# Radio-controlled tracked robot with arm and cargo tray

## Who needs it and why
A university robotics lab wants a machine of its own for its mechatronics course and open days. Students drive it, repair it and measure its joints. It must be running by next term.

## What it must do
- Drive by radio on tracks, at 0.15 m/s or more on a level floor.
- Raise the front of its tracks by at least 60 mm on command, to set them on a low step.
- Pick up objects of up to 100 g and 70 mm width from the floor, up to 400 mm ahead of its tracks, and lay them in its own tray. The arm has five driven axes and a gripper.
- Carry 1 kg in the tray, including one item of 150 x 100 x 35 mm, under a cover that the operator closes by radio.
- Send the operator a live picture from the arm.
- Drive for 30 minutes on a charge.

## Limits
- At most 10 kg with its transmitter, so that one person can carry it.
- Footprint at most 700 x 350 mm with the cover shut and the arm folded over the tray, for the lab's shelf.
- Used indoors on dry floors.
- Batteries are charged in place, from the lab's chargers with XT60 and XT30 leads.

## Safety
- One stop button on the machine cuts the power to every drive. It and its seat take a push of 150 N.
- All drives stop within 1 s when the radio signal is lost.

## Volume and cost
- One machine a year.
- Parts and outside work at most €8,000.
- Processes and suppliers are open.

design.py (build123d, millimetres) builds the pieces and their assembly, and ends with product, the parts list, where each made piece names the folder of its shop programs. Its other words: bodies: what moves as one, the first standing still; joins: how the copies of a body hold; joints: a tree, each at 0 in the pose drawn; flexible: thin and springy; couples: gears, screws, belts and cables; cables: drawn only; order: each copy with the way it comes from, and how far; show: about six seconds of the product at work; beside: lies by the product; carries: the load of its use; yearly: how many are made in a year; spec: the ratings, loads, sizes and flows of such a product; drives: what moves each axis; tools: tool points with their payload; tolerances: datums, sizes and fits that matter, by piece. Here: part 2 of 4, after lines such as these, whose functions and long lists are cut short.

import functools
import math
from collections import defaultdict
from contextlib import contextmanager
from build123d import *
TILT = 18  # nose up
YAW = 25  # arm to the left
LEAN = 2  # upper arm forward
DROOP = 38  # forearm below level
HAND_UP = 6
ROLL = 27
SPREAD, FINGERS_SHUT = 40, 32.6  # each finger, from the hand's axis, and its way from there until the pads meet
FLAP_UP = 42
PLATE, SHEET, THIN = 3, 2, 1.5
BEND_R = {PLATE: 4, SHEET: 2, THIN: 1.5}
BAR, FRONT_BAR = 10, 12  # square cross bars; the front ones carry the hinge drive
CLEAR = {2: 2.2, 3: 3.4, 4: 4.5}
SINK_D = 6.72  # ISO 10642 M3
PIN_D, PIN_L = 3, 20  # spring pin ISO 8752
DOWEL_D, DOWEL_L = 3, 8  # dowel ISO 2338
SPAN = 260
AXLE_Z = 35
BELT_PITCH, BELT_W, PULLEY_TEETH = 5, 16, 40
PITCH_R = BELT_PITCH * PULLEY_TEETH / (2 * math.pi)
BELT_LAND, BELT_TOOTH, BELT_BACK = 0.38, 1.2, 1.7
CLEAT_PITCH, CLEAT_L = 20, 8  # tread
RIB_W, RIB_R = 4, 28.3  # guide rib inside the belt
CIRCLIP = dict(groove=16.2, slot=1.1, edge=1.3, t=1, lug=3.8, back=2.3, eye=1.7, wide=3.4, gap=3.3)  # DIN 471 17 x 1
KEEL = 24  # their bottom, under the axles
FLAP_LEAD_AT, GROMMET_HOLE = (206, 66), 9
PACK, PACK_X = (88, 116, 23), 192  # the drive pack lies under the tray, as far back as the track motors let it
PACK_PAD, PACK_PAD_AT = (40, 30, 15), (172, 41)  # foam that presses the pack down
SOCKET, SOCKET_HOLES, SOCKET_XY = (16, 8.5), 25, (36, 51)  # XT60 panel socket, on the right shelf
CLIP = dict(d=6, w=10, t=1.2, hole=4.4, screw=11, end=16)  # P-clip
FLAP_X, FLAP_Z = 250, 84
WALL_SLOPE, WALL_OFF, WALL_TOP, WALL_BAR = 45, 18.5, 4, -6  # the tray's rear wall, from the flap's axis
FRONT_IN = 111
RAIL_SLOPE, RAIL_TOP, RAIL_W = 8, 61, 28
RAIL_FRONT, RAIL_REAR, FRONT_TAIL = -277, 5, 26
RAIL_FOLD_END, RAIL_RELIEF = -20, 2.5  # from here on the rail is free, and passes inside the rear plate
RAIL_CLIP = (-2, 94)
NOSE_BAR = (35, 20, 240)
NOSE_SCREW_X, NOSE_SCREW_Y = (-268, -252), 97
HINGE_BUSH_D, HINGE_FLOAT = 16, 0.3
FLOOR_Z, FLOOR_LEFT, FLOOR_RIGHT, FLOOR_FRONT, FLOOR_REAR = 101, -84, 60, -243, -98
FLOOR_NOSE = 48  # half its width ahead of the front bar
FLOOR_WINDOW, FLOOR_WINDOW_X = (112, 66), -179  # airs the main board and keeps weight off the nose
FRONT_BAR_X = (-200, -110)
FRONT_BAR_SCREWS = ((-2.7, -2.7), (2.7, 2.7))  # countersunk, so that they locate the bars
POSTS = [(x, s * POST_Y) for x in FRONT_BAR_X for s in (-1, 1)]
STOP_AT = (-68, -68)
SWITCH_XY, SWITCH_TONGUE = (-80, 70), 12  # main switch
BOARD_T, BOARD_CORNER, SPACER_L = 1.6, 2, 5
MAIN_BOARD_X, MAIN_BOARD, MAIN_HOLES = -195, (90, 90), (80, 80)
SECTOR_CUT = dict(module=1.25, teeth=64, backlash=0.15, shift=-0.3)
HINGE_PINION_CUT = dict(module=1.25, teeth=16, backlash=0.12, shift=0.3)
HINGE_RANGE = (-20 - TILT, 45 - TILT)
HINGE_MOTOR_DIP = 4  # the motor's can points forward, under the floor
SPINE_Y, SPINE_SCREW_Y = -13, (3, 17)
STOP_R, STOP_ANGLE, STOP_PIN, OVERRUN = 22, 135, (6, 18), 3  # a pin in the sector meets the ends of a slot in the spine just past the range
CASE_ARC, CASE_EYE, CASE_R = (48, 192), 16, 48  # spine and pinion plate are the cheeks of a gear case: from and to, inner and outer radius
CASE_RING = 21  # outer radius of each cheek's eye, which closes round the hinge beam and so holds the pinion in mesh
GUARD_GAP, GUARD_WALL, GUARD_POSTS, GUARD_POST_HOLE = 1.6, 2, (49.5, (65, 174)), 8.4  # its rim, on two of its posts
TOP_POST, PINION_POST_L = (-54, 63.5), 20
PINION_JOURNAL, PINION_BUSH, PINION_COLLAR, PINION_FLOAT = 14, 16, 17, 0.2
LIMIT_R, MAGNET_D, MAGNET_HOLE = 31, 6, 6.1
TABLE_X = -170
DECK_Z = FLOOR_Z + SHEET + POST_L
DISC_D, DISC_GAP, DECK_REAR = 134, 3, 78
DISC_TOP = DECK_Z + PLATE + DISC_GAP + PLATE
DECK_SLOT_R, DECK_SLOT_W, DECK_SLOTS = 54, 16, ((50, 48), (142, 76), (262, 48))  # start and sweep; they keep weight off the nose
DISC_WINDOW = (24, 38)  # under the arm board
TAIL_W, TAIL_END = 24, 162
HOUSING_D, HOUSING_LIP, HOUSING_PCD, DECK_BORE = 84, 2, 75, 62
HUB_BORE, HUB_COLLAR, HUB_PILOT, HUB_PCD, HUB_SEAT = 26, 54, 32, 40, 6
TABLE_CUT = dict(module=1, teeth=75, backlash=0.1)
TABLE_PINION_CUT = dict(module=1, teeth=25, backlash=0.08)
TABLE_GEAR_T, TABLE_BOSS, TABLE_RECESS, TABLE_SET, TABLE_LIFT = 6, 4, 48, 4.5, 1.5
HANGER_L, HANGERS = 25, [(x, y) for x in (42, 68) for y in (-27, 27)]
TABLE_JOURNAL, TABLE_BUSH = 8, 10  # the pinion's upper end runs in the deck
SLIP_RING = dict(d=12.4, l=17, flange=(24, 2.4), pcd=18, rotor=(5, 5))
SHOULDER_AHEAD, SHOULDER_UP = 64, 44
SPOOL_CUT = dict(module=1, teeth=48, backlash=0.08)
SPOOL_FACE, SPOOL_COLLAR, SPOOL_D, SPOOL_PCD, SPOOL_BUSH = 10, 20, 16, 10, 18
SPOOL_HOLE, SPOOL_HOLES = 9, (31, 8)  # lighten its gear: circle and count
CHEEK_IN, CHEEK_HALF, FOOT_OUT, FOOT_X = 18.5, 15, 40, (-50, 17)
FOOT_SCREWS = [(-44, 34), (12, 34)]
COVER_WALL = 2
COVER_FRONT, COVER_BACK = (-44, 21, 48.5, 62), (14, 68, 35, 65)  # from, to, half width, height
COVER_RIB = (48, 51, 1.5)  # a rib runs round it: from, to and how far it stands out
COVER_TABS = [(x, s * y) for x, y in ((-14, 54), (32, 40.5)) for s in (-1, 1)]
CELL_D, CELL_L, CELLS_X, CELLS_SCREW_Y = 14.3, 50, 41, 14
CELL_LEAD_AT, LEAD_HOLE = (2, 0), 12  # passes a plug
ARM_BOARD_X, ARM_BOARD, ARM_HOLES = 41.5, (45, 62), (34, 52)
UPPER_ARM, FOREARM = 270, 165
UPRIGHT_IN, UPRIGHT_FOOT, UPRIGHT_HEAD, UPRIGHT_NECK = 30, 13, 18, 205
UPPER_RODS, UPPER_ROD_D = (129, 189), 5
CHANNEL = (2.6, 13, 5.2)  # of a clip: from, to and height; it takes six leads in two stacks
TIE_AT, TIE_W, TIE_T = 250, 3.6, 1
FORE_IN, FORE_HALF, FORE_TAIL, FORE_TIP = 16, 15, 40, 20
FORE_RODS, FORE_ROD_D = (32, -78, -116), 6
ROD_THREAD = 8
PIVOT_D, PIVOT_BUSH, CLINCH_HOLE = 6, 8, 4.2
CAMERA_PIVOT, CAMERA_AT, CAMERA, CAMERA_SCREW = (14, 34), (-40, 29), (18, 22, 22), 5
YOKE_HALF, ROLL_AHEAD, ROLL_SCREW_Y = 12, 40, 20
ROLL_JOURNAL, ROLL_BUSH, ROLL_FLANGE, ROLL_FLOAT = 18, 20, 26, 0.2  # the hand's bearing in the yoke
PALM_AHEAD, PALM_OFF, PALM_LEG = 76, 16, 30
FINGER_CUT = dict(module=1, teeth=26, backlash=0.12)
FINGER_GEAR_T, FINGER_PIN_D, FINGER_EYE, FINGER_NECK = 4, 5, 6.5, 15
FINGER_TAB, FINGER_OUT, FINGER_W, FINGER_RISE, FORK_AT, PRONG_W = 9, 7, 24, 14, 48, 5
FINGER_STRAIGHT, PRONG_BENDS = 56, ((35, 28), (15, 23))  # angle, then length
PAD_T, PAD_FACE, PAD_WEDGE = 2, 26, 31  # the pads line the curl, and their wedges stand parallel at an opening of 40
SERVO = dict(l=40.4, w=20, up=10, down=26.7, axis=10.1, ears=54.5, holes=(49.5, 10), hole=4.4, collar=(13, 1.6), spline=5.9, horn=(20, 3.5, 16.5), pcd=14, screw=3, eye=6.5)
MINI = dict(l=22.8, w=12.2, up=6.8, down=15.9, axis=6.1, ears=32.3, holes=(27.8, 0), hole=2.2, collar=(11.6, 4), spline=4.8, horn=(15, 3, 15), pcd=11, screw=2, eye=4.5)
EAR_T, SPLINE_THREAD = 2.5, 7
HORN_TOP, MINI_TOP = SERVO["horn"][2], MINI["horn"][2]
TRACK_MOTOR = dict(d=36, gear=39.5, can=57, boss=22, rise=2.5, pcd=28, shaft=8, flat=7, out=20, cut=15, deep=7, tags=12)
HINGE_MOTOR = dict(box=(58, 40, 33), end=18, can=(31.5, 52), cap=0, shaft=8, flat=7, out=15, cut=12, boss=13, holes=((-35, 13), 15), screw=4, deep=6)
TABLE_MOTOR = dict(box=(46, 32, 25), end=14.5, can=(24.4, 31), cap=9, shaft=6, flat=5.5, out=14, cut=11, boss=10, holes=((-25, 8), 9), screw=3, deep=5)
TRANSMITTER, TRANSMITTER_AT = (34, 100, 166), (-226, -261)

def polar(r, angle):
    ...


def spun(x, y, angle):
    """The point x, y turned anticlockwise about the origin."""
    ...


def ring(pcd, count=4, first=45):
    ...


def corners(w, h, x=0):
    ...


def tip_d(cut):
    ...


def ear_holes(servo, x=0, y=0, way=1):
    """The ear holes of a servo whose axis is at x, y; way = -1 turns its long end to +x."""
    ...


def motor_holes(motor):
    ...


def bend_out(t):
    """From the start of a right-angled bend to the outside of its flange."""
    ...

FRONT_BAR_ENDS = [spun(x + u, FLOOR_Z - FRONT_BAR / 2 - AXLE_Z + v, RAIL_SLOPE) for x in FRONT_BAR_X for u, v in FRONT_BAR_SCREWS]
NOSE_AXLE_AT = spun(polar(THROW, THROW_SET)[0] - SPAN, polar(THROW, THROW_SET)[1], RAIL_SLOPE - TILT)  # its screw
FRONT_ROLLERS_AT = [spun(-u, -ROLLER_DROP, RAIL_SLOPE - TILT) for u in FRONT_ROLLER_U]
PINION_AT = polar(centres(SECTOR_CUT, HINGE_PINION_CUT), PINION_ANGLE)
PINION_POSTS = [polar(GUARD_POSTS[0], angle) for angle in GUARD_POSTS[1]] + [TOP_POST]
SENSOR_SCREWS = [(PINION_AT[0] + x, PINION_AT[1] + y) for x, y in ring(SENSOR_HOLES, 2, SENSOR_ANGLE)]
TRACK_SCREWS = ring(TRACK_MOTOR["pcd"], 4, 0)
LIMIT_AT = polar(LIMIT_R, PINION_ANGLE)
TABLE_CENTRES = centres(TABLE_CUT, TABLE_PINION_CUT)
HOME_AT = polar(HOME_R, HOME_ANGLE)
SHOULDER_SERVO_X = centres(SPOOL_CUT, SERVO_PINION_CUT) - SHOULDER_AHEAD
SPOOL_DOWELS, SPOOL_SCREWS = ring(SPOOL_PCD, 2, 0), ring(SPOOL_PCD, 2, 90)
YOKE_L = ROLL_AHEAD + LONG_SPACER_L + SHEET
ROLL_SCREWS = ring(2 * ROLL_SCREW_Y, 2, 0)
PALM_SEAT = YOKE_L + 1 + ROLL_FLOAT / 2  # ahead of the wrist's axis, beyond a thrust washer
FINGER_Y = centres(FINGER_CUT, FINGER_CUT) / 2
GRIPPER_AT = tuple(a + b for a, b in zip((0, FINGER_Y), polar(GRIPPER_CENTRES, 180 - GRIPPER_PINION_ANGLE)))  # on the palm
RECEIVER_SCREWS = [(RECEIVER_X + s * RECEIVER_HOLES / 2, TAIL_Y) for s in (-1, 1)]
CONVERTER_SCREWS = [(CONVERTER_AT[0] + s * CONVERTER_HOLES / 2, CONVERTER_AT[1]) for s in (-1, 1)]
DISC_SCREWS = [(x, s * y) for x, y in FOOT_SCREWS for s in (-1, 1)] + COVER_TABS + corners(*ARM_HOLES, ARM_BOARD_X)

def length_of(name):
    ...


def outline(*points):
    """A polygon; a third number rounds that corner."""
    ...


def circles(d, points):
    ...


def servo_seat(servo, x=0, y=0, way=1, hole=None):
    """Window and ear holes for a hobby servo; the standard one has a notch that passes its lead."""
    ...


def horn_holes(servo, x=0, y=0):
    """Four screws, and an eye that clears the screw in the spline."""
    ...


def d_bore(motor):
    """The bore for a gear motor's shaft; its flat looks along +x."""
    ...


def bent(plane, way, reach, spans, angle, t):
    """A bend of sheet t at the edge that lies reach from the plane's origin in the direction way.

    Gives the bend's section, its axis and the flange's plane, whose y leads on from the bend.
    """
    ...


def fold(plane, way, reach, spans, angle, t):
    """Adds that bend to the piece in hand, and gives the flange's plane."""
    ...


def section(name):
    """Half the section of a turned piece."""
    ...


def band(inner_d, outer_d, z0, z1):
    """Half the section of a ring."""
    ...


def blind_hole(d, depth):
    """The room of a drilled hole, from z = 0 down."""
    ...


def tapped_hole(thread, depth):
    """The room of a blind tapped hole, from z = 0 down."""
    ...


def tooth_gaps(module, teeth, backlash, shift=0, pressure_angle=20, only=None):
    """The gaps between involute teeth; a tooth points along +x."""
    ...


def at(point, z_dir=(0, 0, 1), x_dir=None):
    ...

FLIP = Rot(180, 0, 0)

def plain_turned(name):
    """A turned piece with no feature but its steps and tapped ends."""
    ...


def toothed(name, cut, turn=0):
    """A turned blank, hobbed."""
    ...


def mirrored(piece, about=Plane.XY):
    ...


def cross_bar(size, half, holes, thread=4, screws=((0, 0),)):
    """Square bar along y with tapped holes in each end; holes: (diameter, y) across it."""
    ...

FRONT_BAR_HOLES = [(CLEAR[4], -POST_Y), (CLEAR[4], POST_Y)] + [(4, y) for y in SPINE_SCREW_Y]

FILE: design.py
def make_flap_sleeve():
    return plain_turned("flap_sleeve")


# ---------------------------------------------------------------- front section

def make_left_front_plate():
    """Origin on the hinge axis; x runs along the rail, which is folded inward."""
    top, slant = RAIL_TOP - bend_out(PLATE), RAIL_SLOPE - TILT
    width = RAIL_W - bend_out(PLATE)

    def keel(x):
        return x, x * math.tan(math.radians(slant)) - KEEL / polar(1, slant)[0]

    with BuildPart() as plate:
        extrude(outline((RAIL_FRONT, top), (*keel(RAIL_FRONT), 18), (*keel(FRONT_TAIL), 21), (FRONT_TAIL, RAIL_TOP, 4), (RAIL_FOLD_END + PLATE, RAIL_TOP, 2),
                        (RAIL_FOLD_END + PLATE, top - PLATE, 1.4), (RAIL_FOLD_END, top - PLATE, 1.4), (RAIL_FOLD_END, top)), amount=PLATE)
        extrude(circles(HINGE_BUSH_D, [(0, 0)]), amount=PLATE, mode=Mode.SUBTRACT)
        extrude(circles(CLEAR[4], FRONT_ROLLERS_AT + [NOSE_AXLE_AT]), amount=PLATE, mode=Mode.SUBTRACT)
        with Locations(*[(x, y, PLATE) for x, y in FRONT_BAR_ENDS]):
            CounterSinkHole(CLEAR[3] / 2, SINK_D / 2, counter_sink_angle=90)
        rail = fold(Plane.XY, 90, top, [(RAIL_FRONT, RAIL_FOLD_END)], -90, PLATE)
        extrude(rail * outline((RAIL_FRONT, 0), (RAIL_FOLD_END, 0), (RAIL_FOLD_END, RAIL_RELIEF, 1.4), (RAIL_REAR, RAIL_RELIEF, 3), (RAIL_REAR, width, 3), (RAIL_FRONT, width, 3)), amount=PLATE)
        extrude(rail * circles(3, [(x, FRONT_IN - BEND_R[PLATE] - NOSE_SCREW_Y) for x in NOSE_SCREW_X]), amount=PLATE, mode=Mode.SUBTRACT)
        extrude(rail * circles(CLEAR[3], [(RAIL_CLIP[0], FRONT_IN - BEND_R[PLATE] - RAIL_CLIP[1])]), amount=PLATE, mode=Mode.SUBTRACT)
    return plate.part


def make_right_front_plate():
    return mirrored(make_left_front_plate())


FRONT_BAR_EYE, FRONT_BAR_EYES = 8, [s * y for y in (29, 41, 64, 76, 88) for s in (-1, 1)]  # lighten it


def make_front_bar():
    with BuildPart() as bar:
        add(cross_bar(FRONT_BAR, FRONT_IN, FRONT_BAR_HOLES, 3, FRONT_BAR_SCREWS))
        extrude(Plane.YZ * circles(FRONT_BAR_EYE, [(y, 0) for y in FRONT_BAR_EYES]), amount=FRONT_BAR, both=True, mode=Mode.SUBTRACT)
    return bar.part


NOSE_BAR_X = RAIL_FRONT - SHEET - 0.5
NOSE_BAR_HOLES = [(x - NOSE_BAR_X, s * NOSE_SCREW_Y) for x in NOSE_SCREW_X for s in (-1, 1)]


def make_nose_bar():
    """Stock angle along y; origin on its outer corner, the wide leg along +x, the short one along +z."""
    wide, short, length = NOSE_BAR
    with BuildPart() as bar:
        extrude(Plane.XZ * outline((0, 0), (wide, 0), (wide, SHEET), (SHEET, SHEET), (SHEET, short), (0, short)), amount=length / 2, both=True)
        extrude(circles(CLEAR[3], NOSE_BAR_HOLES), amount=SHEET, mode=Mode.SUBTRACT)
    return bar.part


def make_floor():
    """Its origin lies over the hinge; a tongue at the left carries the stop button, and one at the right the main switch."""
    tongue, side, step = STOP_AT[0] + 16, STOP_AT[1] + 18, FRONT_BAR_X[0] - 8
    (x, y), w, root = SWITCH_XY, SWITCH_TONGUE, FRONT_BAR_X[1] - 8
    with BuildPart() as floor:
        extrude(outline((FLOOR_FRONT, -FLOOR_NOSE, 4), (step, -FLOOR_NOSE, 4), (step, FLOOR_LEFT, 4), (tongue, FLOOR_LEFT, 12), (tongue, side, 12), (FLOOR_REAR, side, 6),
                        (FLOOR_REAR, y - w, 6), (x + w, y - w, 8), (x + w, y + w, 8), (root, y + w, 6), (root, FLOOR_RIGHT, 4),
                        (step, FLOOR_RIGHT, 4), (step, FLOOR_NOSE, 4), (FLOOR_FRONT, FLOOR_NOSE, 4)), amount=SHEET)
        extrude(circles(CLEAR[4], POSTS), amount=SHEET, mode=Mode.SUBTRACT)
        extrude(circles(CLEAR[3], corners(*MAIN_HOLES, MAIN_BOARD_X) + CONVERTER_SCREWS), amount=SHEET, mode=Mode.SUBTRACT)
        with BuildSketch():
            with Locations((FLOOR_WINDOW_X, 0)):
                RectangleRounded(*FLOOR_WINDOW, 6)
        extrude(amount=SHEET, mode=Mode.SUBTRACT)
        extrude(circles(16.2, [STOP_AT]), amount=SHEET, mode=Mode.SUBTRACT)  # 16 mm panel button
        extrude(circles(12.2, [SWITCH_XY]), amount=SHEET, mode=Mode.SUBTRACT)  # M12 toggle switch
    return floor.part


HINGE_MOTOR_SCREWS = [(PINION_AT[0] + x, PINION_AT[1] + y) for x, y in (spun(*hole, HINGE_MOTOR_DIP) for hole in motor_holes(HINGE_MOTOR))]
# The outline that both cheeks of the gear case have, from its lower post round the hinge axis to its top post
CASE_OUTLINE = [(-58, 4, 10), (*polar(CASE_R, CASE_ARC[1]), 3), (0, 0), (*polar(CASE_R, CASE_ARC[0]), 3), (26, 52, 6), (-12, 62, 20), (-28, 62, 20), (-57, 72, 6)]


def case_cheek(*points):
    """A cheek of this outline, with its eye round the hinge beam and the seat of the pinion's bush."""
    with BuildSketch() as cheek:
        add(outline(*points))
        Circle(CASE_RING)
        fillet([cheek.vertices().sort_by_distance((*polar(CASE_RING, angle), 0))[0] for angle in CASE_ARC], 4)
        Circle(CASE_EYE, mode=Mode.SUBTRACT)
        add(circles(PINION_BUSH, [PINION_AT]), mode=Mode.SUBTRACT)
    return cheek.sketch


def stop_slot():
    """The room in which the stop pin runs."""
    r, (first, last) = STOP_PIN[0] / 2, [STOP_ANGLE + end + s * OVERRUN for end, s in zip(HINGE_RANGE, (-1, 1))]
    with BuildSketch() as slot:
        add(outline(spun(0, -r, first), spun(CASE_R, -r, first), spun(CASE_R, r, last), spun(0, r, last)))
        Circle(STOP_R + r + 0.5, mode=Mode.INTERSECT)
        Circle(STOP_R - r - 0.5, mode=Mode.SUBTRACT)
        fillet(slot.vertices(), 1.5)
    return slot.sketch


def make_spine():
    """Carries the hinge motor; origin on the hinge axis. Its eye takes the gears' force, and its arm passes their torque to both front bars."""
    top = FLOOR_Z - FRONT_BAR - AXLE_Z - bend_out(PLATE)
    front, rear = FRONT_BAR_X[0] - 8, FRONT_BAR_X[1] + 8
    start = SPINE_Y + bend_out(PLATE)
    width = SPINE_SCREW_Y[1] + 7 - start
    with BuildPart() as spine:
        extrude(case_cheek((front, top), (front, top - 5, 3), *CASE_OUTLINE, (rear + 5, top + 2, 4), (rear + 5, top - PLATE, 2), (rear, top - PLATE, 2), (rear, top)), amount=PLATE)
        extrude(stop_slot(), amount=PLATE, mode=Mode.SUBTRACT)
        extrude(circles(CLEAR[4], [*HINGE_MOTOR_SCREWS, *PINION_POSTS]), amount=PLATE, mode=Mode.SUBTRACT)
        flange = fold(Plane.XY, 90, top, [(front, rear)], -90, PLATE)
        extrude(flange * outline((front, 0), (rear, 0), (rear, width, 4), (rear - 16, width, 4), (rear - 22, 10, 6), (front + 22, 10, 6), (front + 16, width, 4), (front, width, 4)), amount=PLATE)
        extrude(flange * circles(CLEAR[4], [(x, y - start) for x in FRONT_BAR_X for y in SPINE_SCREW_Y]), amount=PLATE, mode=Mode.SUBTRACT)
    return spine.part


def make_pinion_plate():
    """The gear case's second cheek: it carries the pinion's far end, the angle sensor and the limit switch. Origin on the hinge axis."""
    with BuildPart() as plate:
        extrude(case_cheek(*CASE_OUTLINE, (-63, 62, 6), (-50, 36, 30)), amount=PLATE)
        extrude(circles(CLEAR[4], PINION_POSTS), amount=PLATE, mode=Mode.SUBTRACT)
        extrude(circles(3, SENSOR_SCREWS), amount=PLATE, mode=Mode.SUBTRACT)
        extrude(circles(8, [LIMIT_AT]), amount=PLATE, mode=Mode.SUBTRACT)  # M8 x 1 barrel
    return plate.part


GUARD_W = PINION_POST_L - 0.3


def make_gear_guard():
    """The gear case's rim: it lies between the cheeks, on two posts, and keeps fingers and grit from the teeth. Origin on the hinge axis."""
    (first, last), posts, far = CASE_ARC, PINION_POSTS[:2], 3 * CASE_R

    def over_teeth(off):
        with BuildSketch() as both:
            Circle(tip_d(SECTOR_CUT) / 2 + off)
            with Locations(PINION_AT):
                Circle(tip_d(HINGE_PINION_CUT) / 2 + off)
        return both.sketch

    with BuildPart() as guard:
        with BuildSketch():
            add(over_teeth(GUARD_GAP + GUARD_WALL))
            add(circles(GUARD_POST_HOLE + 2 * GUARD_WALL, posts))
            add(outline((0, 0), polar(far, first), polar(far, (first + last) / 2), polar(far, last)), mode=Mode.INTERSECT)
            add(over_teeth(GUARD_GAP), mode=Mode.SUBTRACT)
            add(circles(GUARD_POST_HOLE, posts), mode=Mode.SUBTRACT)
        extrude(amount=GUARD_W)
    return guard.part


def make_hinge_pinion():
    """It runs in a bush at each end, and the flat on the motor's shaft drives it; a magnet in its far end turns before the angle sensor."""
    with BuildPart() as pinion:
        add(toothed("hinge_pinion", HINGE_PINION_CUT))
        extrude(d_bore(HINGE_MOTOR), amount=length_of("hinge_pinion"), mode=Mode.SUBTRACT)
    return pinion.part


def make_deck_post():
    return plain_turned("deck_post")


# ---------------------------------------------------------------- turntable

def make_deck():
    """Origin on the turntable's axis; the tail carries the receiver."""
    r = DISC_D / 2
    with BuildPart() as deck:
        extrude(outline((-r, -r, r - 1), (DECK_REAR, -r, 3), (DECK_REAR, r - TAIL_W, 5), (TAIL_END, r - TAIL_W, 4), (TAIL_END, r, 4), (-r, r, r - 1)), amount=PLATE)
        with BuildSketch():
            Circle(DECK_BORE / 2)
            for start, sweep_angle in DECK_SLOTS:
                with BuildLine(mode=Mode.PRIVATE):
                    middle = CenterArc((0, 0), DECK_SLOT_R, start, sweep_angle)
                SlotArc(middle, DECK_SLOT_W)
        extrude(amount=PLATE, mode=Mode.SUBTRACT)
        extrude(circles(CLEAR[4], [(x - TABLE_X, y) for x, y in POSTS]), amount=PLATE, mode=Mode.SUBTRACT)
        extrude(circles(CLEAR[3], ring(HOUSING_PCD, 6, 0) + HANGERS), amount=PLATE, mode=Mode.SUBTRACT)
        extrude(circles(TABLE_BUSH, [(TABLE_CENTRES, 0)]), amount=PLATE, mode=Mode.SUBTRACT)
        extrude(circles(3, RECEIVER_SCREWS), amount=PLATE, mode=Mode.SUBTRACT)
    return deck.part


def make_bearing_housing():
    with BuildPart() as housing:
        revolve(section("bearing_housing"), Axis.Z)
        extrude(circles(3, ring(HOUSING_PCD, 6, 0)), amount=length_of("bearing_housing"), mode=Mode.SUBTRACT)
    return housing.part


def make_turntable_hub():
    with BuildPart() as hub:
        revolve(section("turntable_hub"), Axis.Z)
        extrude(circles(3, ring(HUB_PCD, 8, 0)), amount=length_of("turntable_hub"), mode=Mode.SUBTRACT)
    return hub.part


def make_turntable_gear():
    """Its magnet is over the home switch when the arm points straight ahead."""
    with BuildPart() as gear:
        add(toothed("turntable_gear", TABLE_CUT))
        extrude(circles(CLEAR[3], ring(HUB_PCD, 4, 0)), amount=length_of("turntable_gear"), mode=Mode.SUBTRACT)
        extrude(circles(MAGNET_HOLE, [HOME_AT]), amount=TABLE_GEAR_T, mode=Mode.SUBTRACT)
    return gear.part


def make_turntable_pinion():
    with BuildPart() as pinion:
        add(toothed("turntable_pinion", TABLE_PINION_CUT))
        extrude(Plane.YZ * circles(3, [(0, TABLE_SET)]), amount=10, mode=Mode.SUBTRACT)
    return pinion.part


TABLE_MOTOR_SCREWS = [(TABLE_CENTRES - x, y) for x, y in motor_holes(TABLE_MOTOR)]


def make_motor_plate():
    """Origin on the turntable's axis."""
    with BuildPart() as plate:
        extrude(outline((34, -33, 5), (81, -33, 5), (81, 33, 5), (24, 33, 8), (12, 13, 6), (-13, 13, 12), (-13, -13, 12), (34, -13, 6)), amount=PLATE)
        extrude(circles(SLIP_RING["d"] + 0.3, [(0, 0)]), amount=PLATE, mode=Mode.SUBTRACT)
        extrude(circles(2, ring(SLIP_RING["pcd"], 3, 0)), amount=PLATE, mode=Mode.SUBTRACT)
        extrude(circles(18, [(TABLE_CENTRES, 0)]), amount=PLATE, mode=Mode.SUBTRACT)
        extrude(circles(CLEAR[3], TABLE_MOTOR_SCREWS + HANGERS), amount=PLATE, mode=Mode.SUBTRACT)
        extrude(circles(8.3, [HOME_AT]), amount=PLATE, mode=Mode.SUBTRACT)  # M8 barrel
    return plate.part


def make_disc():
    with BuildPart() as disc:
        with BuildSketch():
            Circle(DISC_D / 2)
            Circle(HUB_PILOT / 2, mode=Mode.SUBTRACT)
            with Locations((ARM_BOARD_X, 0)):
                RectangleRounded(*DISC_WINDOW, 4, mode=Mode.SUBTRACT)
        extrude(amount=PLATE)
        extrude(circles(CLEAR[3], ring(HUB_PCD)), amount=PLATE, mode=Mode.SUBTRACT)
        extrude(circles(3, DISC_SCREWS), amount=PLATE, mode=Mode.SUBTRACT)
    return disc.part


# ---------------------------------------------------------------- turret

def cheek_plate(driven):
    """Origin on the disc, at the turntable's axis; the foot is folded outward. The driven one carries the servo."""
    low, nose = bend_out(PLATE), -SHOULDER_AHEAD - CHEEK_HALF
    (front, rear), top = FOOT_X, SHOULDER_UP + CHEEK_HALF
    start = CHEEK_IN + bend_out(PLATE)
    back = [(rear, top, 6)] if driven else [(rear, low + 8, 4), (front, top, 14)]
    with BuildPart() as cheek:
        extrude(outline((front, low), (rear, low), *back, (nose, top, 14), (nose, SHOULDER_UP - 9, 14)), amount=PLATE)
        extrude(circles(SPOOL_BUSH, [(-SHOULDER_AHEAD, SHOULDER_UP)]), amount=PLATE, mode=Mode.SUBTRACT)
        if driven:
            extrude(servo_seat(SERVO, SHOULDER_SERVO_X, SHOULDER_UP, -1, hole=3), amount=PLATE, mode=Mode.SUBTRACT)
        foot = fold(Plane.XY, 270, -low, [(-rear, -front)], 90, PLATE)
        extrude(foot * outline((-rear, 0), (-front, 0), (-front, FOOT_OUT - start, 3), (-rear, FOOT_OUT - start, 3)), amount=PLATE)
        extrude(foot * circles(CLEAR[3], [(-x, y - start) for x, y in FOOT_SCREWS]), amount=PLATE, mode=Mode.SUBTRACT)
    return cheek.part


def make_left_cheek():
    return cheek_plate(False)


def make_right_cheek():
    return mirrored(cheek_plate(True))


def make_shoulder_spool():
    """Two dowels in each end clock an upright and drive it; two screws hold it on. The dowels' holes are reamed through the upright, screwed on."""
    with BuildPart() as spool:
        add(toothed("shoulder_spool", SPOOL_CUT))
        extrude(circles(SPOOL_HOLE, ring(*SPOOL_HOLES)), amount=length_of("shoulder_spool"), mode=Mode.SUBTRACT)
        with Locations(FLIP, Pos(0, 0, length_of("shoulder_spool"))):
            with Locations(*SPOOL_SCREWS):
                add(tapped_hole(3, ROD_THREAD), mode=Mode.SUBTRACT)
            with Locations(*SPOOL_DOWELS):
                add(blind_hole(DOWEL_D, DOWEL_L - 1), mode=Mode.SUBTRACT)
    return spool.part


def hood_plan(size, wall):
    x0, x1, half, _ = size
    return outline(*[(x, y, 7 - wall) for x, y in ((x0 + wall, wall - half), (x1 - wall, wall - half), (x1 - wall, half - wall), (x0 + wall, half - wall))])


def hood(size, wall):
    """One of the housing's two blocks, less a wall."""
    with BuildPart() as block:
        extrude(hood_plan(size, wall), amount=size[3] - wall)
        fillet(block.edges().group_by(Axis.Z)[-1], 4 - wall)
    return block.part


def make_housing():
    """Covers the shoulder servo and the arm board, and carries the cells."""
    low, high, proud = COVER_RIB
    front = Plane.YZ.offset(COVER_FRONT[0] - proud)
    mouth, sill, roof = CHEEK_IN + PLATE + 4, FOOT_OUT + 1.5, COVER_FRONT[3] - COVER_WALL
    with BuildPart() as housing:
        for size in (COVER_FRONT, COVER_BACK):
            add(hood(size, 0))
            extrude(Plane.XY.offset(low) * hood_plan(size, -proud), amount=high - low)
        for x, y in COVER_TABS:
            with BuildSketch():
                with Locations((x, y - math.copysign(3, y))):
                    SlotCenterToCenter(6, 11, rotation=90)
            extrude(amount=PLATE)
        for size in (COVER_FRONT, COVER_BACK):
            add(hood(size, COVER_WALL), mode=Mode.SUBTRACT)
        extrude(front * outline((-sill, 0), (sill, 0), (sill, 7), (mouth, 7), (mouth, roof), (-mouth, roof), (-mouth, 7), (-sill, 7)), amount=7 + proud, mode=Mode.SUBTRACT)
        extrude(circles(CLEAR[3], COVER_TABS), amount=PLATE, mode=Mode.SUBTRACT)
        extrude(circles(CLEAR[3], [(CELLS_X, s * CELLS_SCREW_Y) for s in (-1, 1)]), amount=COVER_BACK[3], mode=Mode.SUBTRACT)
        extrude(circles(LEAD_HOLE, [CELL_LEAD_AT]), amount=COVER_BACK[3], mode=Mode.SUBTRACT)
    return housing.part


def circuit_board(size, holes):
    with BuildPart() as board:
        with BuildSketch():
            RectangleRounded(*size, BOARD_CORNER)
        extrude(amount=BOARD_T)
        extrude(circles(3.2, corners(*holes)), amount=BOARD_T, mode=Mode.SUBTRACT)
    return board.part


def make_main_board():
    return circuit_board(MAIN_BOARD, MAIN_HOLES)


def make_arm_board():
    return circuit_board(ARM_BOARD, ARM_HOLES)


# ---------------------------------------------------------------- arm

def upright_bar(elbow_holes):
    """Origin on the shoulder axis; y runs to the elbow."""
    foot, head, waist = UPRIGHT_FOOT, UPRIGHT_HEAD, UPRIGHT_FOOT + 1
    with BuildPart() as bar:
        extrude(outline((-foot, -foot, foot - 1), (foot, -foot, foot - 1), (waist, UPRIGHT_NECK - 15, 40), (head, UPRIGHT_NECK, 20), (head, UPPER_ARM + foot, 12),
                        (-head, UPPER_ARM + foot, 12), (-head, UPRIGHT_NECK, 20), (-waist, UPRIGHT_NECK - 15, 40)), amount=PLATE)
        extrude(circles(CLEAR[3], SPOOL_SCREWS + [(0, y) for y in UPPER_RODS]), amount=PLATE, mode=Mode.SUBTRACT)
        extrude(circles(DOWEL_D, SPOOL_DOWELS), amount=PLATE, mode=Mode.SUBTRACT)
        extrude(elbow_holes, amount=PLATE, mode=Mode.SUBTRACT)
    return bar.part


def make_left_upright():
    return upright_bar(horn_holes(SERVO, 0, UPPER_ARM))


def make_right_upright():
    return upright_bar(circles(PIVOT_BUSH, [(0, UPPER_ARM)]))


def make_upper_arm_rod():
    return plain_turned("upper_arm_rod")


def make_left_forearm_plate():
    """Origin on the elbow axis; the wrist lies at -x. It carries both servos."""
    tip, h = -FOREARM - FORE_TIP, FORE_HALF
    with BuildPart() as plate:
        extrude(outline((tip, -h, 12), (FORE_TAIL, -h, 10), (FORE_TAIL, h, 10), (tip, h, 12)), amount=SHEET)
        extrude(servo_seat(SERVO), amount=SHEET, mode=Mode.SUBTRACT)
        extrude(servo_seat(SERVO, -FOREARM, 0, -1), amount=SHEET, mode=Mode.SUBTRACT)
        extrude(circles(CLEAR[3], [(x, 0) for x in FORE_RODS]), amount=SHEET, mode=Mode.SUBTRACT)
    return plate.part

def make_right_forearm_plate():
    """It carries the two pivots and, on a lug, the camera's servo."""
    tip, h = -FOREARM - FORE_TIP, FORE_HALF
    x, y = CAMERA_PIVOT
    with BuildPart() as plate:
        extrude(outline((tip, -h, 12), (FORE_TAIL, -h, 10), (FORE_TAIL, h, 8), (x + 13, h, 4), (x + 13, y + 11, 6), (x - 24, y + 11, 6), (x - 24, h, 6), (tip, h, 12)), amount=SHEET)
        extrude(servo_seat(MINI, x, y), amount=SHEET, mode=Mode.SUBTRACT)
        extrude(circles(CLINCH_HOLE, [(0, 0), (-FOREARM, 0)]), amount=SHEET, mode=Mode.SUBTRACT)
        extrude(circles(CLEAR[3], [(x, 0) for x in FORE_RODS]), amount=SHEET, mode=Mode.SUBTRACT)
    return plate.part


def make_forearm_rod():
    return plain_turned("forearm_rod")


def make_arm_sleeve():
    return plain_turned("arm_sleeve")


CAMERA_SCREWS = [(CAMERA_AT[0], CAMERA_AT[1] + s * CAMERA_SCREW) for s in (-1, 1)]


def make_camera_stalk():
    x, y = CAMERA_AT
    with BuildPart() as stalk:
        with BuildSketch():
            Circle(8.5)
            with Locations((x / 2, (y - CAMERA_SCREW) / 2)):
                SlotCenterToCenter(math.hypot(x, y - CAMERA_SCREW), 12, rotation=math.degrees(math.atan2(y - CAMERA_SCREW, x)))
            with Locations(CAMERA_AT):
                RectangleRounded(12, 22, 4)
        extrude(amount=SHEET)
        extrude(horn_holes(MINI), amount=SHEET, mode=Mode.SUBTRACT)
        extrude(circles(CLEAR[2], CAMERA_SCREWS), amount=SHEET, mode=Mode.SUBTRACT)
    return stalk.part


def make_wrist_yoke():
    """Origin on the roll axis, on its front face. The hand turns in a bush in its web, between two thrust faces."""
    x, h, axis, boss = UPRIGHT_IN - BEND_R[SHEET], YOKE_HALF, YOKE_L - bend_out(SHEET), ROLL_FLANGE / 2 + 2
    with BuildPart() as yoke:
        extrude(outline((-x, -h), (-boss, -h, 10), (0, -boss - 1, 16), (boss, -h, 10), (x, -h), (x, h), (boss, h, 10), (0, boss + 1, 16), (-boss, h, 10), (-x, h)), amount=SHEET)
        extrude(circles(ROLL_BUSH, [(0, 0)]), amount=SHEET, mode=Mode.SUBTRACT)
        extrude(circles(3, ROLL_SCREWS), amount=SHEET, mode=Mode.SUBTRACT)
        for way, holes in ((180, horn_holes(SERVO, 0, axis)), (0, circles(PIVOT_BUSH, [(0, axis)]))):
            leg = fold(Plane.XY, way, x, [(-h, h)], 90, SHEET)
            extrude(leg * outline((-h, 0), (h, 0), (h, axis + h, h - 1), (-h, axis + h, h - 1)), amount=SHEET)
            extrude(leg * holes, amount=SHEET, mode=Mode.SUBTRACT)
    return yoke.part


def make_roll_plate():
    """Holds the roll servo behind the yoke's web, where it carries only torque; origin on the roll axis."""
    x, h, foot, head = ROLL_SCREW_Y + 4.5, MINI["w"] / 2 + 3, -12, 22.5
    with BuildPart() as plate:
        extrude(outline((-h, foot, 4), (h, foot, 4), (x, -4.5, 4), (x, 4.5, 4), (h, 7, 4), (h, head, 5), (-h, head, 5), (-h, 7, 4), (-x, 4.5, 4), (-x, -4.5, 4)), amount=SHEET)
        extrude(Rot(0, 0, -90) * servo_seat(MINI), amount=SHEET, mode=Mode.SUBTRACT)
        extrude(circles(CLEAR[3], ROLL_SCREWS), amount=SHEET, mode=Mode.SUBTRACT)
    return plate.part


def make_roll_hub():
    """A cap on the roll servo's horn: the hand's journal and its rear thrust face."""
    with BuildPart() as hub:
        revolve(section("roll_hub"), Axis.Z)
        extrude(circles(CLEAR[2], ring(MINI["pcd"])), amount=length_of("roll_hub"), mode=Mode.SUBTRACT)
    return hub.part


def make_palm():
    """Origin midway between the finger pivots; its leg is folded on to the roll hub."""
    back, h, axis = PALM_AHEAD - PALM_SEAT - bend_out(SHEET), PALM_LEG / 2, PALM_OFF - BEND_R[SHEET]
    (x, y), side = GRIPPER_AT, MINI["w"] / 2 + 3
    with BuildPart() as palm:
        extrude(outline((back, -22, 6), (back, h + 4, 2), (x + 12, y - side, 2), (x + 12, y + side, 4), (x - 23, y + side, 4), (x - 23, y - side, 4), (-9, FINGER_Y, 6), (-9, -22, 8)), amount=SHEET)
        extrude(servo_seat(MINI, x, y), amount=SHEET, mode=Mode.SUBTRACT)
        extrude(circles(CLEAR[3], [(0, s * FINGER_Y) for s in (-1, 1)]), amount=SHEET, mode=Mode.SUBTRACT)
        leg = fold(Plane.XY, 0, back, [(-h, h)], -90, SHEET)
        extrude(leg * outline((-h, 0), (h, 0), (h, axis + h - 1, 12), (-h, axis + h - 1, 12)), amount=SHEET)
        extrude(leg * horn_holes(MINI, 0, axis), amount=SHEET, mode=Mode.SUBTRACT)
    return palm.part


def make_finger_gear():
    """One pair of tapped holes takes the left finger; the other, half a tooth on, the right."""
    with BuildPart() as gear:
        add(toothed("finger_gear", FINGER_CUT))
        extrude(circles(2, ring(MINI["pcd"], 4, 0)), amount=FINGER_GEAR_T, mode=Mode.SUBTRACT)
    return gear.part


def make_finger_pin():
    return plain_turned("finger_pin")


PRONGS = [(FINGER_RISE - FINGER_W, FINGER_RISE - FINGER_W + PRONG_W), (FINGER_RISE - PRONG_W, FINGER_RISE)]


def make_left_finger():
    """Origin on its pivot; a tab, a strip on edge, and two prongs that curl inward."""
    tab, end, top, low = FINGER_TAB, FINGER_STRAIGHT, -FINGER_RISE, FINGER_W - FINGER_RISE
    with BuildPart() as finger:
        extrude(outline((-tab, -7, 6), (tab, -7, 6), (tab, FINGER_OUT), (-tab, FINGER_OUT)), amount=PLATE)
        extrude(circles(FINGER_EYE, [(0, 0)]), amount=PLATE, mode=Mode.SUBTRACT)
        extrude(circles(CLEAR[2], ring(MINI["pcd"], 2, 0)), amount=PLATE, mode=Mode.SUBTRACT)
        strip = fold(Plane.XY, 90, FINGER_OUT, [(-tab, tab)], 90, PLATE)
        extrude(strip * outline((-tab, 0), (tab + 5, 0, 2), (tab + 9, top, 4), (end, top), (end, top + PRONG_W), (FORK_AT, top + PRONG_W, 2),
                                (FORK_AT, low - PRONG_W, 2), (end, low - PRONG_W), (end, low), (FORK_AT - 8, low, 20),
                                (tab + 7, FINGER_NECK, 10), (0, FINGER_NECK, 4), (-tab, low, 3)), amount=PLATE)
        way, reach = 0, end
        for angle, length in PRONG_BENDS:
            strip = fold(strip, way, reach, PRONGS, angle, PLATE)
            for a, b in PRONGS:
                extrude(strip * outline((a, 0), (b, 0), (b, length), (a, length)), amount=PLATE)
            way, reach = 90, length
    return finger.part


def make_right_finger():
    return mirrored(make_left_finger(), Plane.XZ)


def make_finger_pad():
    """Soft rubber, as wide as a prong. Origin on the prong's tip; x runs back along its inner face."""
    (_, middle), (angle, last) = PRONG_BENDS
    knee = last + BEND_R[PLATE] * math.tan(math.radians(angle / 2))

    def crook(along, off):
        x, y = spun(along, off, angle)
        return knee + x, y

    heel = polar(PAD_FACE, PAD_WEDGE)
    with BuildPart() as pad:
        extrude(outline((0, 0), (knee, 0, BEND_R[PLATE]), crook(middle, 0), crook(middle, PAD_T), (*crook(10, PAD_T), 3), (heel[0], PAD_T + heel[1], 1), (0, PAD_T)), amount=PRONG_W / 2, both=True)
    return pad.part


def pad_places():
    """Where the pads lie on the left finger."""
    strip = bent(Plane.XY, 90, FINGER_OUT, PRONGS, 90, PLATE)[2]
    way, reach = 0, FINGER_STRAIGHT
    for angle, length in PRONG_BENDS:
        strip = bent(strip, way, reach, PRONGS, angle, PLATE)[2]
        way, reach = 90, length
    return [strip.location * at(((a + b) / 2, reach, PLATE), (-1, 0, 0), (0, -1, 0)) for a, b in PRONGS]


# ---------------------------------------------------------------- bought parts

HEADS = {  # diameter, height, key
    "ISO7380": {3: (5.7, 1.65, 2), 4: (7.6, 2.2, 2.5)},
    "ISO4762": {2: (3.8, 2, 1.5), 3: (5.5, 3, 2.5), 4: (7, 4, 3)},
    "ISO10642": {3: (SINK_D, 1.86, 2)},
    "ISO4026": {3: (3, 0, 1.5), 4: (4, 0, 2)},
}


def hexagon(flats):
    with BuildSketch() as sketch:
        RegularPolygon(flats / 2, 6, major_radius=False)
    return sketch.sketch


def make_screw(standard, d, length):
    head, height, key = HEADS[standard][d]
    r, big = d / 2, head / 2
    top = {
        "ISO7380": [(r, 0), (big, 0), (big, 0.15 * height), (0.8 * big, 0.65 * height), (0.45 * big, height), (0, height)],
        "ISO4762": [(r, 0), (big, 0), (big, 0.9 * height), (0.9 * big, height), (0, height)],
        "ISO10642": [(r, -height), (big, 0), (0, 0)],
        "ISO4026": [(r, 0), (0, 0)],
    }[standard]
    with BuildPart() as screw:
        revolve(Plane.XZ * outline((0, -length), (0.76 * r, -length), (r, 0.24 * r - length), *top), Axis.Z)
        extrude(Plane.XY.offset(top[-1][1]) * hexagon(key), amount=-0.4 * d, mode=Mode.SUBTRACT)
    return screw.part


def make_nut(d, flats, height):
    with BuildPart() as nut:
        extrude(hexagon(flats), amount=height)
        Hole(d / 2)
    return nut.part


def make_lock_nut(d, flats, metal, height):
    with BuildPart() as nut:
        extrude(hexagon(flats), amount=metal)
        extrude(circles(flats - 0.3, [(0, 0)]), amount=height)
        Hole(d / 2)
    return nut.part


def make_ring(bore, d, height):
    """Washers, spacers and ring nuts."""
    with BuildPart() as part:
        revolve(band(bore, d, 0, height), Axis.Z)
    return part.part


def make_race(bore, d, width):
    """A bearing's ring; its balls and shields are left out."""
    with BuildPart() as race:
        revolve(band(bore, d, 0, width), Axis.Z)
        chamfer(race.edges().filter_by(GeomType.CIRCLE), 0.3)
    return race.part


def make_dowel(d, length):
    with BuildPart() as dowel:
        extrude(circles(d, [(0, 0)]), amount=length)
        chamfer(dowel.edges().filter_by(GeomType.CIRCLE), d / 12)
    return dowel.part


def make_spring_pin():
    """As it sits in its hole, about its middle."""
    r, half = PIN_D / 2, PIN_L / 2
    with BuildPart() as pin:
        revolve(Plane.XZ * outline((r - 0.6, -half), (r - 0.2, -half), (r, 0.6 - half), (r, half - 0.6), (r - 0.2, half), (r - 0.6, half)), Axis.Z)
        with Locations((r, 0, 0)):
            Box(PIN_D, 0.36, PIN_L, mode=Mode.SUBTRACT)
    return pin.part


def make_circlip():
    """As it sits in its groove; it thins towards its lugs, which lie at -y."""
    c = CIRCLIP
    r, across = c["groove"] / 2, (c["gap"] + c["wide"]) / 2
    down = math.sqrt((r + c["lug"] - c["eye"]) ** 2 - across ** 2)
    with BuildPart() as clip:
        with BuildSketch():
            with Locations((0, 0.2 * c["back"])):
                Circle(r + 0.8 * c["back"])
            with Locations((-across, -0.6 * r), (across, -0.6 * r)):
                Rectangle(c["wide"], r + c["lug"], align=(Align.CENTER, Align.MAX))
            Circle(r + c["lug"], mode=Mode.INTERSECT)
            Circle(r, mode=Mode.SUBTRACT)
            Rectangle(c["gap"], r + 2 * c["lug"], align=(Align.CENTER, Align.MAX), mode=Mode.SUBTRACT)
            with Locations((-across, -down), (across, -down)):
                Circle(c["eye"] / 2, mode=Mode.SUBTRACT)
        extrude(amount=c["t"])
    return clip.part


def make_standoff(d, flats, length):
    with BuildPart() as standoff:
        extrude(hexagon(flats), amount=length)
        with Locations((0, 0, 0), (0, 0, length)):
            Hole(d / 2, ROD_THREAD)
    return standoff.part


def make_clinch_nut():
    with BuildPart() as nut:
        revolve(Plane.XZ * outline((1.5, -0.9), (CLINCH_HOLE / 2, -0.9), (CLINCH_HOLE / 2, 0), (3.15, 0), (3.15, 1.5), (1.5, 1.5)), Axis.Z)
    return nut.part


def make_flanged_bush(bore, d, length, flange):
    """The flange, 1 thick, seats on z = 0."""
    with BuildPart() as bush:
        revolve(Plane.XZ * outline((bore / 2, 1 - length), (d / 2 - 0.3, 1 - length), (d / 2, 1.5 - length), (d / 2, 0), (flange / 2, 0), (flange / 2, 1), (bore / 2, 1)), Axis.Z)
    return bush.part


def make_grommet(t):
    """Its groove lies on the sheet, from z = 0 up."""
    r = GROMMET_HOLE / 2
    with BuildPart() as grommet:
        revolve(Plane.XZ * outline((2, -1.2), (r + 0.8, -1.2, 0.6), (r + 0.8, 0), (r, 0), (r, t), (r + 1.5, t), (r + 1.5, t + 1.5, 1), (2, t + 1.5)), Axis.Z)
    return grommet.part


def make_cable_clip():
    """Its foot sticks on z = 0, and its arm holds leads that run along y."""
    a, b, h = CHANNEL
    with BuildPart() as clip:
        extrude(Plane.XZ * outline((-6, 0), (a, 0), (a, h), (b, h), (b, 0.8), (b + 1, 0.8), (b + 1, h + 1.2, 1), (a - 1.6, h + 1.2, 1), (a - 1.6, 1.6), (-6, 1.6, 1)), amount=8, both=True)
    return clip.part


def make_cable_tie():
    """Drawn shut round an upright, whose inner face is z = 0, and the leads on it."""
    (a, b, h), w, t = CHANNEL, UPRIGHT_HEAD, TIE_T
    with BuildPart() as tie:
        extrude(Plane.XZ * outline((-w - t, -PLATE - t, t), (w + t, -PLATE - t, t), (w + t, t / 2, t), (b + t / 2, h + t, t), (a, h + t, t), (-w - t, t, t)), amount=TIE_W / 2, both=True)
        with Locations((w + 2, 0, -PLATE / 2)):
            Box(4, TIE_W + 2.4, 6)
        extrude(Plane.XZ * outline((-w, -PLATE), (w, -PLATE), (w, 0), (b, h), (a, h), (-w, 0)), amount=TIE_W, both=True, mode=Mode.SUBTRACT)
    return tie.part


def make_p_clip():
    """Screwed shut: its legs lie on z = 0, the screw at +x, and the cable runs along y."""
    r, t = CLIP["d"] / 2, CLIP["t"]
    with BuildPart() as clip:
        with BuildSketch(Plane.XZ):
            add(outline((0, 0), (CLIP["end"], 0), (CLIP["end"], 2 * t), (0, 2 * t)))
            with Locations((0, r + t)):
                Circle(r + t)
                Circle(r, mode=Mode.SUBTRACT)
        extrude(amount=CLIP["w"] / 2, both=True)
        extrude(circles(CLIP["hole"], [(CLIP["screw"], 0)]), amount=2 * t, mode=Mode.SUBTRACT)
    return clip.part


def make_pack_pad():
    with BuildPart() as pad:
        Box(*PACK_PAD, align=(Align.CENTER, Align.CENTER, Align.MIN))
    return pad.part


def make_pack_socket():
    """An XT60 panel socket, whose flange seats on z = 0, and the pack's plug in it, as one piece."""
    with BuildPart() as socket:
        with BuildSketch():
            RectangleRounded(SOCKET_HOLES + 9, 16, 4)
        extrude(amount=SHEET)
        with BuildSketch(Plane.XY.offset(-10)):
            RectangleRounded(*SOCKET, 1)
        extrude(amount=24)
        extrude(circles(3.6, ring(7.2, 2, 0)), amount=-14)  # solder cups
        extrude(circles(CLEAR[3], ring(SOCKET_HOLES, 2, 0)), amount=SHEET, mode=Mode.SUBTRACT)
    return socket.part


def make_slip_ring():
    """Its flange seats on z = 0. The rotor, which its leads turn, is one piece with it."""
    (flange, t), (rotor, rise), r = SLIP_RING["flange"], SLIP_RING["rotor"], SLIP_RING["d"] / 2
    with BuildPart() as slip:
        revolve(Plane.XZ * outline((0, -SLIP_RING["l"]), (r, -SLIP_RING["l"], 0.5), (r, 0), (flange / 2, 0), (flange / 2, t), (rotor / 2, t), (rotor / 2, t + rise), (0, t + rise)), Axis.Z)
        extrude(circles(2.7, ring(SLIP_RING["pcd"], 3, 0)), amount=t, mode=Mode.SUBTRACT)
    return slip.part


def make_magnet(d):
    with BuildPart() as magnet:
        extrude(circles(d, [(0, 0)]), amount=3)
    return magnet.part


def belt_point(s, h):
    """The point s along the belt, clockwise from the top of the first pulley, and h outside its pitch line."""
    wrap = math.pi * PITCH_R
    lap, s = divmod(s, SPAN + wrap)
    x, y = (s, PITCH_R + h) if s < SPAN else (SPAN + (PITCH_R + h) * math.sin((s - SPAN) / PITCH_R), (PITCH_R + h) * math.cos((s - SPAN) / PITCH_R))
    return (SPAN - x, -y) if lap % 2 else (x, y)


def loop(r):
    with BuildSketch() as sketch:
        with Locations((SPAN / 2, 0)):
            SlotCenterToCenter(SPAN, 2 * r)
    return sketch.sketch


def make_track_belt():
    length = 2 * SPAN + PULLEY_TEETH * BELT_PITCH
    tooth = [(-1.325, 0), (-0.888, BELT_TOOTH), (0.888, BELT_TOOTH), (1.325, 0)]  # T5
    inside = [belt_point(k * BELT_PITCH + u, -BELT_LAND - v) for k in range(length // BELT_PITCH) for u, v in tooth]
    crest = AXLE_Z - PITCH_R
    cleat = [(-CLEAT_L / 2, BELT_BACK - 1), (-CLEAT_L / 2 + 1, crest), (0, crest), (CLEAT_L / 2 - 1, crest), (CLEAT_L / 2, BELT_BACK - 1)]
    with BuildSketch() as band_:
        add(loop(PITCH_R + BELT_BACK))
        for k in range(length // CLEAT_PITCH):
            Polygon(*[belt_point(k * CLEAT_PITCH + u, v) for u, v in cleat], align=None)
        Polygon(*inside, align=None, mode=Mode.SUBTRACT)
    with BuildSketch() as rib:
        add(loop(PITCH_R))
        add(loop(RIB_R), mode=Mode.SUBTRACT)
    with BuildPart() as belt:
        extrude(band_.sketch, amount=BELT_W / 2, both=True)
        extrude(rib.sketch, amount=RIB_W / 2, both=True)
    return belt.part


def make_track_motor():
    """The gearbox's face lies on z = 0."""
    m = TRACK_MOTOR
    end, boss = -m["gear"] - m["can"], m["boss"] / 2 - 0.02
    with BuildPart() as motor:
        revolve(Plane.XZ * outline((0, end - 2), (5.7, end - 2), (5.7, end), (m["d"] / 2 - 0.1, end, 1), (m["d"] / 2 - 0.1, -m["gear"]), (m["d"] / 2, -m["gear"]),
                                   (m["d"] / 2, 0), (boss, 0), (boss, m["rise"]), (0, m["rise"])), Axis.Z)
        with Locations((m["tags"], 0, end - 2.5), (-m["tags"], 0, end - 2.5)):
            Box(0.5, 3.2, 7)  # terminals
        Hole(m["shaft"] / 2 + 0.1, m["deep"])
        extrude(circles(3, TRACK_SCREWS), amount=-m["deep"], mode=Mode.SUBTRACT)
    return motor.part


def make_motor_shaft(motor, inside):
    """Its flat looks along +x."""
    with BuildPart() as shaft:
        extrude(Plane.XY.offset(-inside) * circles(motor["shaft"], [(0, 0)]), amount=inside + motor["out"])
        chamfer(shaft.edges().group_by(Axis.Z)[-1], 0.4)
        with Locations((motor["flat"], 0, motor["out"] - motor["cut"] / 2)):
            Box(motor["shaft"], motor["shaft"], motor["cut"], mode=Mode.SUBTRACT)
    return shaft.part


def make_worm_motor(m):
    """The gearbox's face lies on z = 0, the motor at -x."""
    (length, width, height), (can, can_l) = m["box"], m["can"]
    neck = Plane.YZ.offset(m["end"] - length)
    with BuildPart() as motor:
        with BuildSketch():
            with Locations((m["end"] - length / 2, 0)):
                RectangleRounded(length, width, 3)
        extrude(amount=-height)
        extrude(neck * circles(can, [(0, -height / 2)]), amount=-can_l)
        fillet(motor.faces().sort_by(Axis.X)[0].edges(), 1.5)
        if m["cap"]:
            extrude(neck * circles(can - 4, [(0, -height / 2)]), amount=-can_l - m["cap"])  # encoder
        else:
            extrude(neck * circles(0.4 * can, [(0, -height / 2)]), amount=-can_l - 2.4)  # rear bearing
            with Locations(*[(m["end"] - length - can_l - 3, s * can / 3, -height / 2) for s in (-1, 1)]):
                Box(8, 0.5, 2.8)  # terminals
        extrude(circles(m["boss"] - 0.04, [(0, 0)]), amount=0.8)
        Hole(m["shaft"] / 2 + 0.05, height - 2)
        extrude(circles(m["screw"], motor_holes(m)), amount=-m["deep"], mode=Mode.SUBTRACT)
    return motor.part


def make_servo_case(servo):
    """The ears' seat lies on z = 0, the long end at -x."""
    middle, (collar, rise) = servo["axis"] - servo["l"] / 2, servo["collar"]
    with BuildPart() as case:
        with BuildSketch(Plane.XY.offset(-servo["down"])):
            with Locations((middle, 0)):
                RectangleRounded(servo["l"], servo["w"], 1)
        extrude(amount=servo["down"] + servo["up"])
        for z in (servo["up"] / 2, -0.7 * servo["down"]):  # seams of lid and floor
            with BuildSketch(Plane.XY.offset(z)):
                with Locations((middle, 0)):
                    Rectangle(servo["l"] + 1, servo["w"] + 1)
                    RectangleRounded(servo["l"] - 0.5, servo["w"] - 0.5, 1, mode=Mode.SUBTRACT)
            extrude(amount=0.3, mode=Mode.SUBTRACT)
        with BuildSketch():
            with Locations((middle, 0)):
                RectangleRounded(servo["ears"], servo["w"], 1)
        extrude(amount=EAR_T)
        extrude(circles(servo["hole"], ear_holes(servo)), amount=EAR_T, mode=Mode.SUBTRACT)
        extrude(Plane.XY.offset(servo["up"]) * circles(collar, [(0, 0)]), amount=rise)
        with Locations((0, 0, servo["up"] + rise)):
            Hole(servo["spline"] / 2 + 0.05, 4)
    return case.part


def make_servo_horn(servo):
    """The output spline and a round aluminium horn that is bought to fit it, as one piece."""
    (d, t, top), collar = servo["horn"], servo["up"] + servo["collar"][1]
    r = servo["spline"] / 2
    with BuildPart() as horn:
        revolve(Plane.XZ * outline((0, collar - 3.9), (r, collar - 3.9), (r, collar + 0.3), (r + 1.4, collar + 0.3), (r + 1.4, top - t), (d / 2, top - t), (d / 2, top), (0, top)), Axis.Z)
        extrude(Plane.XY.offset(top) * circles(servo["screw"], ring(servo["pcd"])), amount=-t, mode=Mode.SUBTRACT)
        extrude(Plane.XY.offset(top) * circles(servo["screw"], [(0, 0)]), amount=-SPLINE_THREAD, mode=Mode.SUBTRACT)
    return horn.part


GRIPPER_PINION_Z = (MINI_TOP - 0.3, MINI_TOP + FINGER_GEAR_T)
PINION_SCREW_Z = 16.5  # the seat of the screw that holds a pinion on its spline


def make_servo_pinion(servo, cut, teeth):
    """The output spline and a steel pinion that is bought to fit it, as one piece."""
    collar, r, (low, top), tip = servo["up"] + servo["collar"][1], servo["spline"] / 2, teeth, tip_d(cut) / 2
    with BuildPart() as pinion:
        revolve(Plane.XZ * outline((0, collar - 3.9), (r, collar - 3.9), (r, collar + 0.3), (r + 1.4, collar + 0.3), (r + 1.4, low), (tip, low), (tip, top),
                                   (servo["eye"] / 2, top), (servo["eye"] / 2, PINION_SCREW_Z), (0, PINION_SCREW_Z)), Axis.Z)
        extrude(Plane.XY.offset(low) * tooth_gaps(**cut), amount=top - low, mode=Mode.SUBTRACT)
        extrude(Plane.XY.offset(PINION_SCREW_Z) * circles(servo["screw"], [(0, 0)]), amount=-SPLINE_THREAD, mode=Mode.SUBTRACT)
    return pinion.part


HALL_L = 26


def make_hall_switch():
    """An M8 barrel; its sensing face lies on z = 0."""
    with BuildPart() as switch:
        extrude(circles(8, [(0, 0)]), amount=-HALL_L)
        chamfer(switch.edges().filter_by(GeomType.CIRCLE), 0.5)
    return switch.part


def make_stop_body():
    with BuildPart() as body:
        revolve(Plane.XZ * outline((0, -28), (7.5, -28), (7.5, -10), (8, -10), (8, 0), (10, 0), (10, 5), (7, 5), (7, 13), (0, 13)), Axis.Z)
        with Locations(*[(x, y, -30) for x, y in corners(8, 8)]):
            Box(2.8, 0.5, 8)  # solder tabs
    return body.part


def make_stop_head():
    with BuildPart() as head:
        revolve(Plane.XZ * outline((0, 13), (7, 13), (7, 9), (9, 9), (12, 14), (12, 21, 4), (4, 22), (4, 21.5), (0, 21.5)), Axis.Z)
    return head.part


def make_main_switch():
    with BuildPart() as switch:
        with Locations((0, 0, -10)):
            Box(29, 19, 20)
        with Locations((-9.5, 0, -23), (9.5, 0, -23)):
            Box(0.8, 6.3, 10)  # terminals
        extrude(circles(12, [(0, 0)]), amount=12)
        with Locations(Location((0, 0, 8), (0, -8, 0))):
            Cone(1.8, 2.8, 21, align=(Align.CENTER, Align.CENTER, Align.MIN))
    return switch.part


def make_module(size, holes):
    """A potted box with two ears, standing on z = 0."""
    with BuildPart() as module:
        with BuildSketch():
            RectangleRounded(size[0], size[1], 2)
        extrude(amount=size[2])
        fillet(module.edges().group_by(Axis.Z)[-1], 1)
        with BuildSketch():
            SlotCenterToCenter(holes, 9)
        extrude(amount=SHEET)
        extrude(circles(CLEAR[3], [(s * holes / 2, 0) for s in (-1, 1)]), amount=SHEET, mode=Mode.SUBTRACT)
    return module.part


def make_drive_pack():
    with BuildPart() as pack:
        Box(*PACK, align=(Align.CENTER, Align.CENTER, Align.MIN))
        fillet(pack.edges(), 4)
    return pack.part


CELL_FLOOR, CELL_THREAD = 4, 4.6
CELL_Y = [(k - 1.5) * CELL_D for k in range(4)]


def make_cells():
    """Four cells in one green sleeve."""
    with BuildPart() as cells:
        extrude(Plane.YZ * circles(CELL_D + 0.2, [(y, CELL_FLOOR + CELL_D / 2 + 0.1) for y in CELL_Y]), amount=CELL_L / 2, both=True)
    return cells.part


def make_cell_frame():
    """Their frame; its front wall holds the protection circuit and the socket, where they are unplugged and charged."""
    with BuildPart() as frame:
        with BuildSketch():
            RectangleRounded(CELL_L + 5, 4 * CELL_D + 4, 2)
        extrude(amount=CELL_FLOOR + CELL_D - 2)
        with Locations((0, 0, CELL_FLOOR + CELL_D)):
            Box(CELL_L, 6 * CELL_D, CELL_D + 4, mode=Mode.SUBTRACT)
        add(make_cells(), mode=Mode.SUBTRACT)
        extrude(circles(3, [(0, s * CELLS_SCREW_Y) for s in (-1, 1)]), amount=CELL_THREAD, mode=Mode.SUBTRACT)
    return frame.part


def make_camera():
    """Origin on the side that is screwed; it looks along -x."""
    depth, height, width = CAMERA
    lens = Plane.YZ.offset(-depth / 2)
    with BuildPart() as camera:
        Box(depth, height, width, align=(Align.CENTER, Align.CENTER, Align.MIN))
        fillet(camera.edges(), 1.5)
        extrude(lens * circles(12, [(0, width / 2)]), amount=-8)
        extrude(lens.offset(-8) * circles(15, [(0, width / 2)]), amount=-7)
        extrude(lens.offset(-15) * circles(10, [(0, width / 2)]), amount=1.5, mode=Mode.SUBTRACT)
        extrude(circles(2, [(0, s * CAMERA_SCREW) for s in (-1, 1)]), amount=4, mode=Mode.SUBTRACT)
    return camera.part


def transmitter_face(inset):
    w, h = TRANSMITTER[1] / 2 - inset, TRANSMITTER[2] - inset
    return Plane.YZ * outline((-w, inset, 8), (w, inset, 8), (w, h - 18, 16), (0, h, 90), (-w, h - 18, 16))


def transmitter_controls():
    """Display, keys and the gimbals of two sticks."""
    with BuildSketch() as controls:
        with Locations((0, 128)):
            RectangleRounded(72, 30, 4)
        with Locations((0, 86)):
            with GridLocations(16, 15, 5, 3):
                RectangleRounded(10, 8, 2)
        with Locations((-22, 34), (22, 34)):
            Circle(16)
    return Plane.YZ * controls.sketch


def make_transmitter_case():
    """It stands on z = 0 and faces -x."""
    with BuildPart() as case:
        extrude(transmitter_face(0), amount=TRANSMITTER[0] - 6)
        fillet(case.faces().sort_by(Axis.X)[-1].edges(), 5)
        extrude(transmitter_controls(), amount=-7)
        extrude(Plane.YZ * circles(6, [(-22, 34), (22, 34)]), amount=-19)
    return case.part


def make_transmitter_front():
    with BuildPart() as front:
        extrude(transmitter_face(1), amount=-6)
        fillet(front.faces().sort_by(Axis.X)[0].edges(), 2)
        extrude(transmitter_controls(), amount=-6, mode=Mode.SUBTRACT)
    return front.part


# ---------------------------------------------------------------- frames of the links

HINGE = Pos(0, 0, AXLE_Z)
NOSE = HINGE * Rot(0, TILT, 0)
RAIL = HINGE * Rot(0, RAIL_SLOPE, 0)
SLOPE = Pos(FLAP_X, 0, FLAP_Z) * Rot(0, -WALL_SLOPE, 0)
FLAP = Pos(FLAP_X, 0, FLAP_Z) * Rot(0, -FLAP_UP, 0)
DECK = Pos(TABLE_X, 0, DECK_Z)
TURRET = Pos(TABLE_X, 0, DISC_TOP) * Rot(0, 0, YAW)
SHOULDER = TURRET * Pos(-SHOULDER_AHEAD, 0, SHOULDER_UP)
UPPER = SHOULDER * Rot(0, -LEAN, 0)
FORE = UPPER * Pos(0, 0, UPPER_ARM) * Rot(0, LEAN - DROOP, 0)
STALK = FORE * Pos(CAMERA_PIVOT[0], 0, CAMERA_PIVOT[1]) * Rot(0, DROOP, 0)
WRIST = FORE * Pos(-FOREARM, 0, 0) * Rot(0, DROOP + HAND_UP, 0)
HAND = WRIST * Rot(ROLL, 0, 0)
PALM = HAND * Pos(-PALM_AHEAD, 0, -PALM_OFF) * FLIP
FINGER = {s: HAND * Pos(-PALM_AHEAD, s * FINGER_Y, MINI_TOP + FINGER_GEAR_T - PALM_OFF) * Rot(0, 0, 180 - s * SPREAD) for s in (-1, 1)}
MAIN_BOARD_AT = Pos(MAIN_BOARD_X, 0, FLOOR_Z + SHEET + SPACER_L)
ARM_BOARD_AT = TURRET * Pos(ARM_BOARD_X, 0, SPACER_L)
WORLD = Location()

SIDES = {-1: "left", 1: "right"}
UP, DOWN, AHEAD, BEHIND, LEFT, RIGHT = (0, 0, 1), (0, 0, -1), (-1, 0, 0), (1, 0, 0), (0, -1, 0), (0, 1, 0)


def sideways(x, y, z, way=0):
    """A place whose z points out to the side on which y lies, or to the side way."""
    return at((x, y, z), (0, way or math.copysign(1, y), 0), (1, 0, 0))


def lifted(place, z):
    return place * Pos(0, 0, z)


def behind(place, depth):
    """The far face of what is depth thick under a place, looking the other way."""
    return place * Pos(0, 0, -depth) * FLIP


def point(frame, p=(0, 0, 0)):
    return [round(v, 3) + 0 for v in (frame * Pos(*p)).position]


def direction(frame, way):
    return [round(v, 5) + 0 for v in ((frame * Pos(*way)).position - frame.position).normalized()]
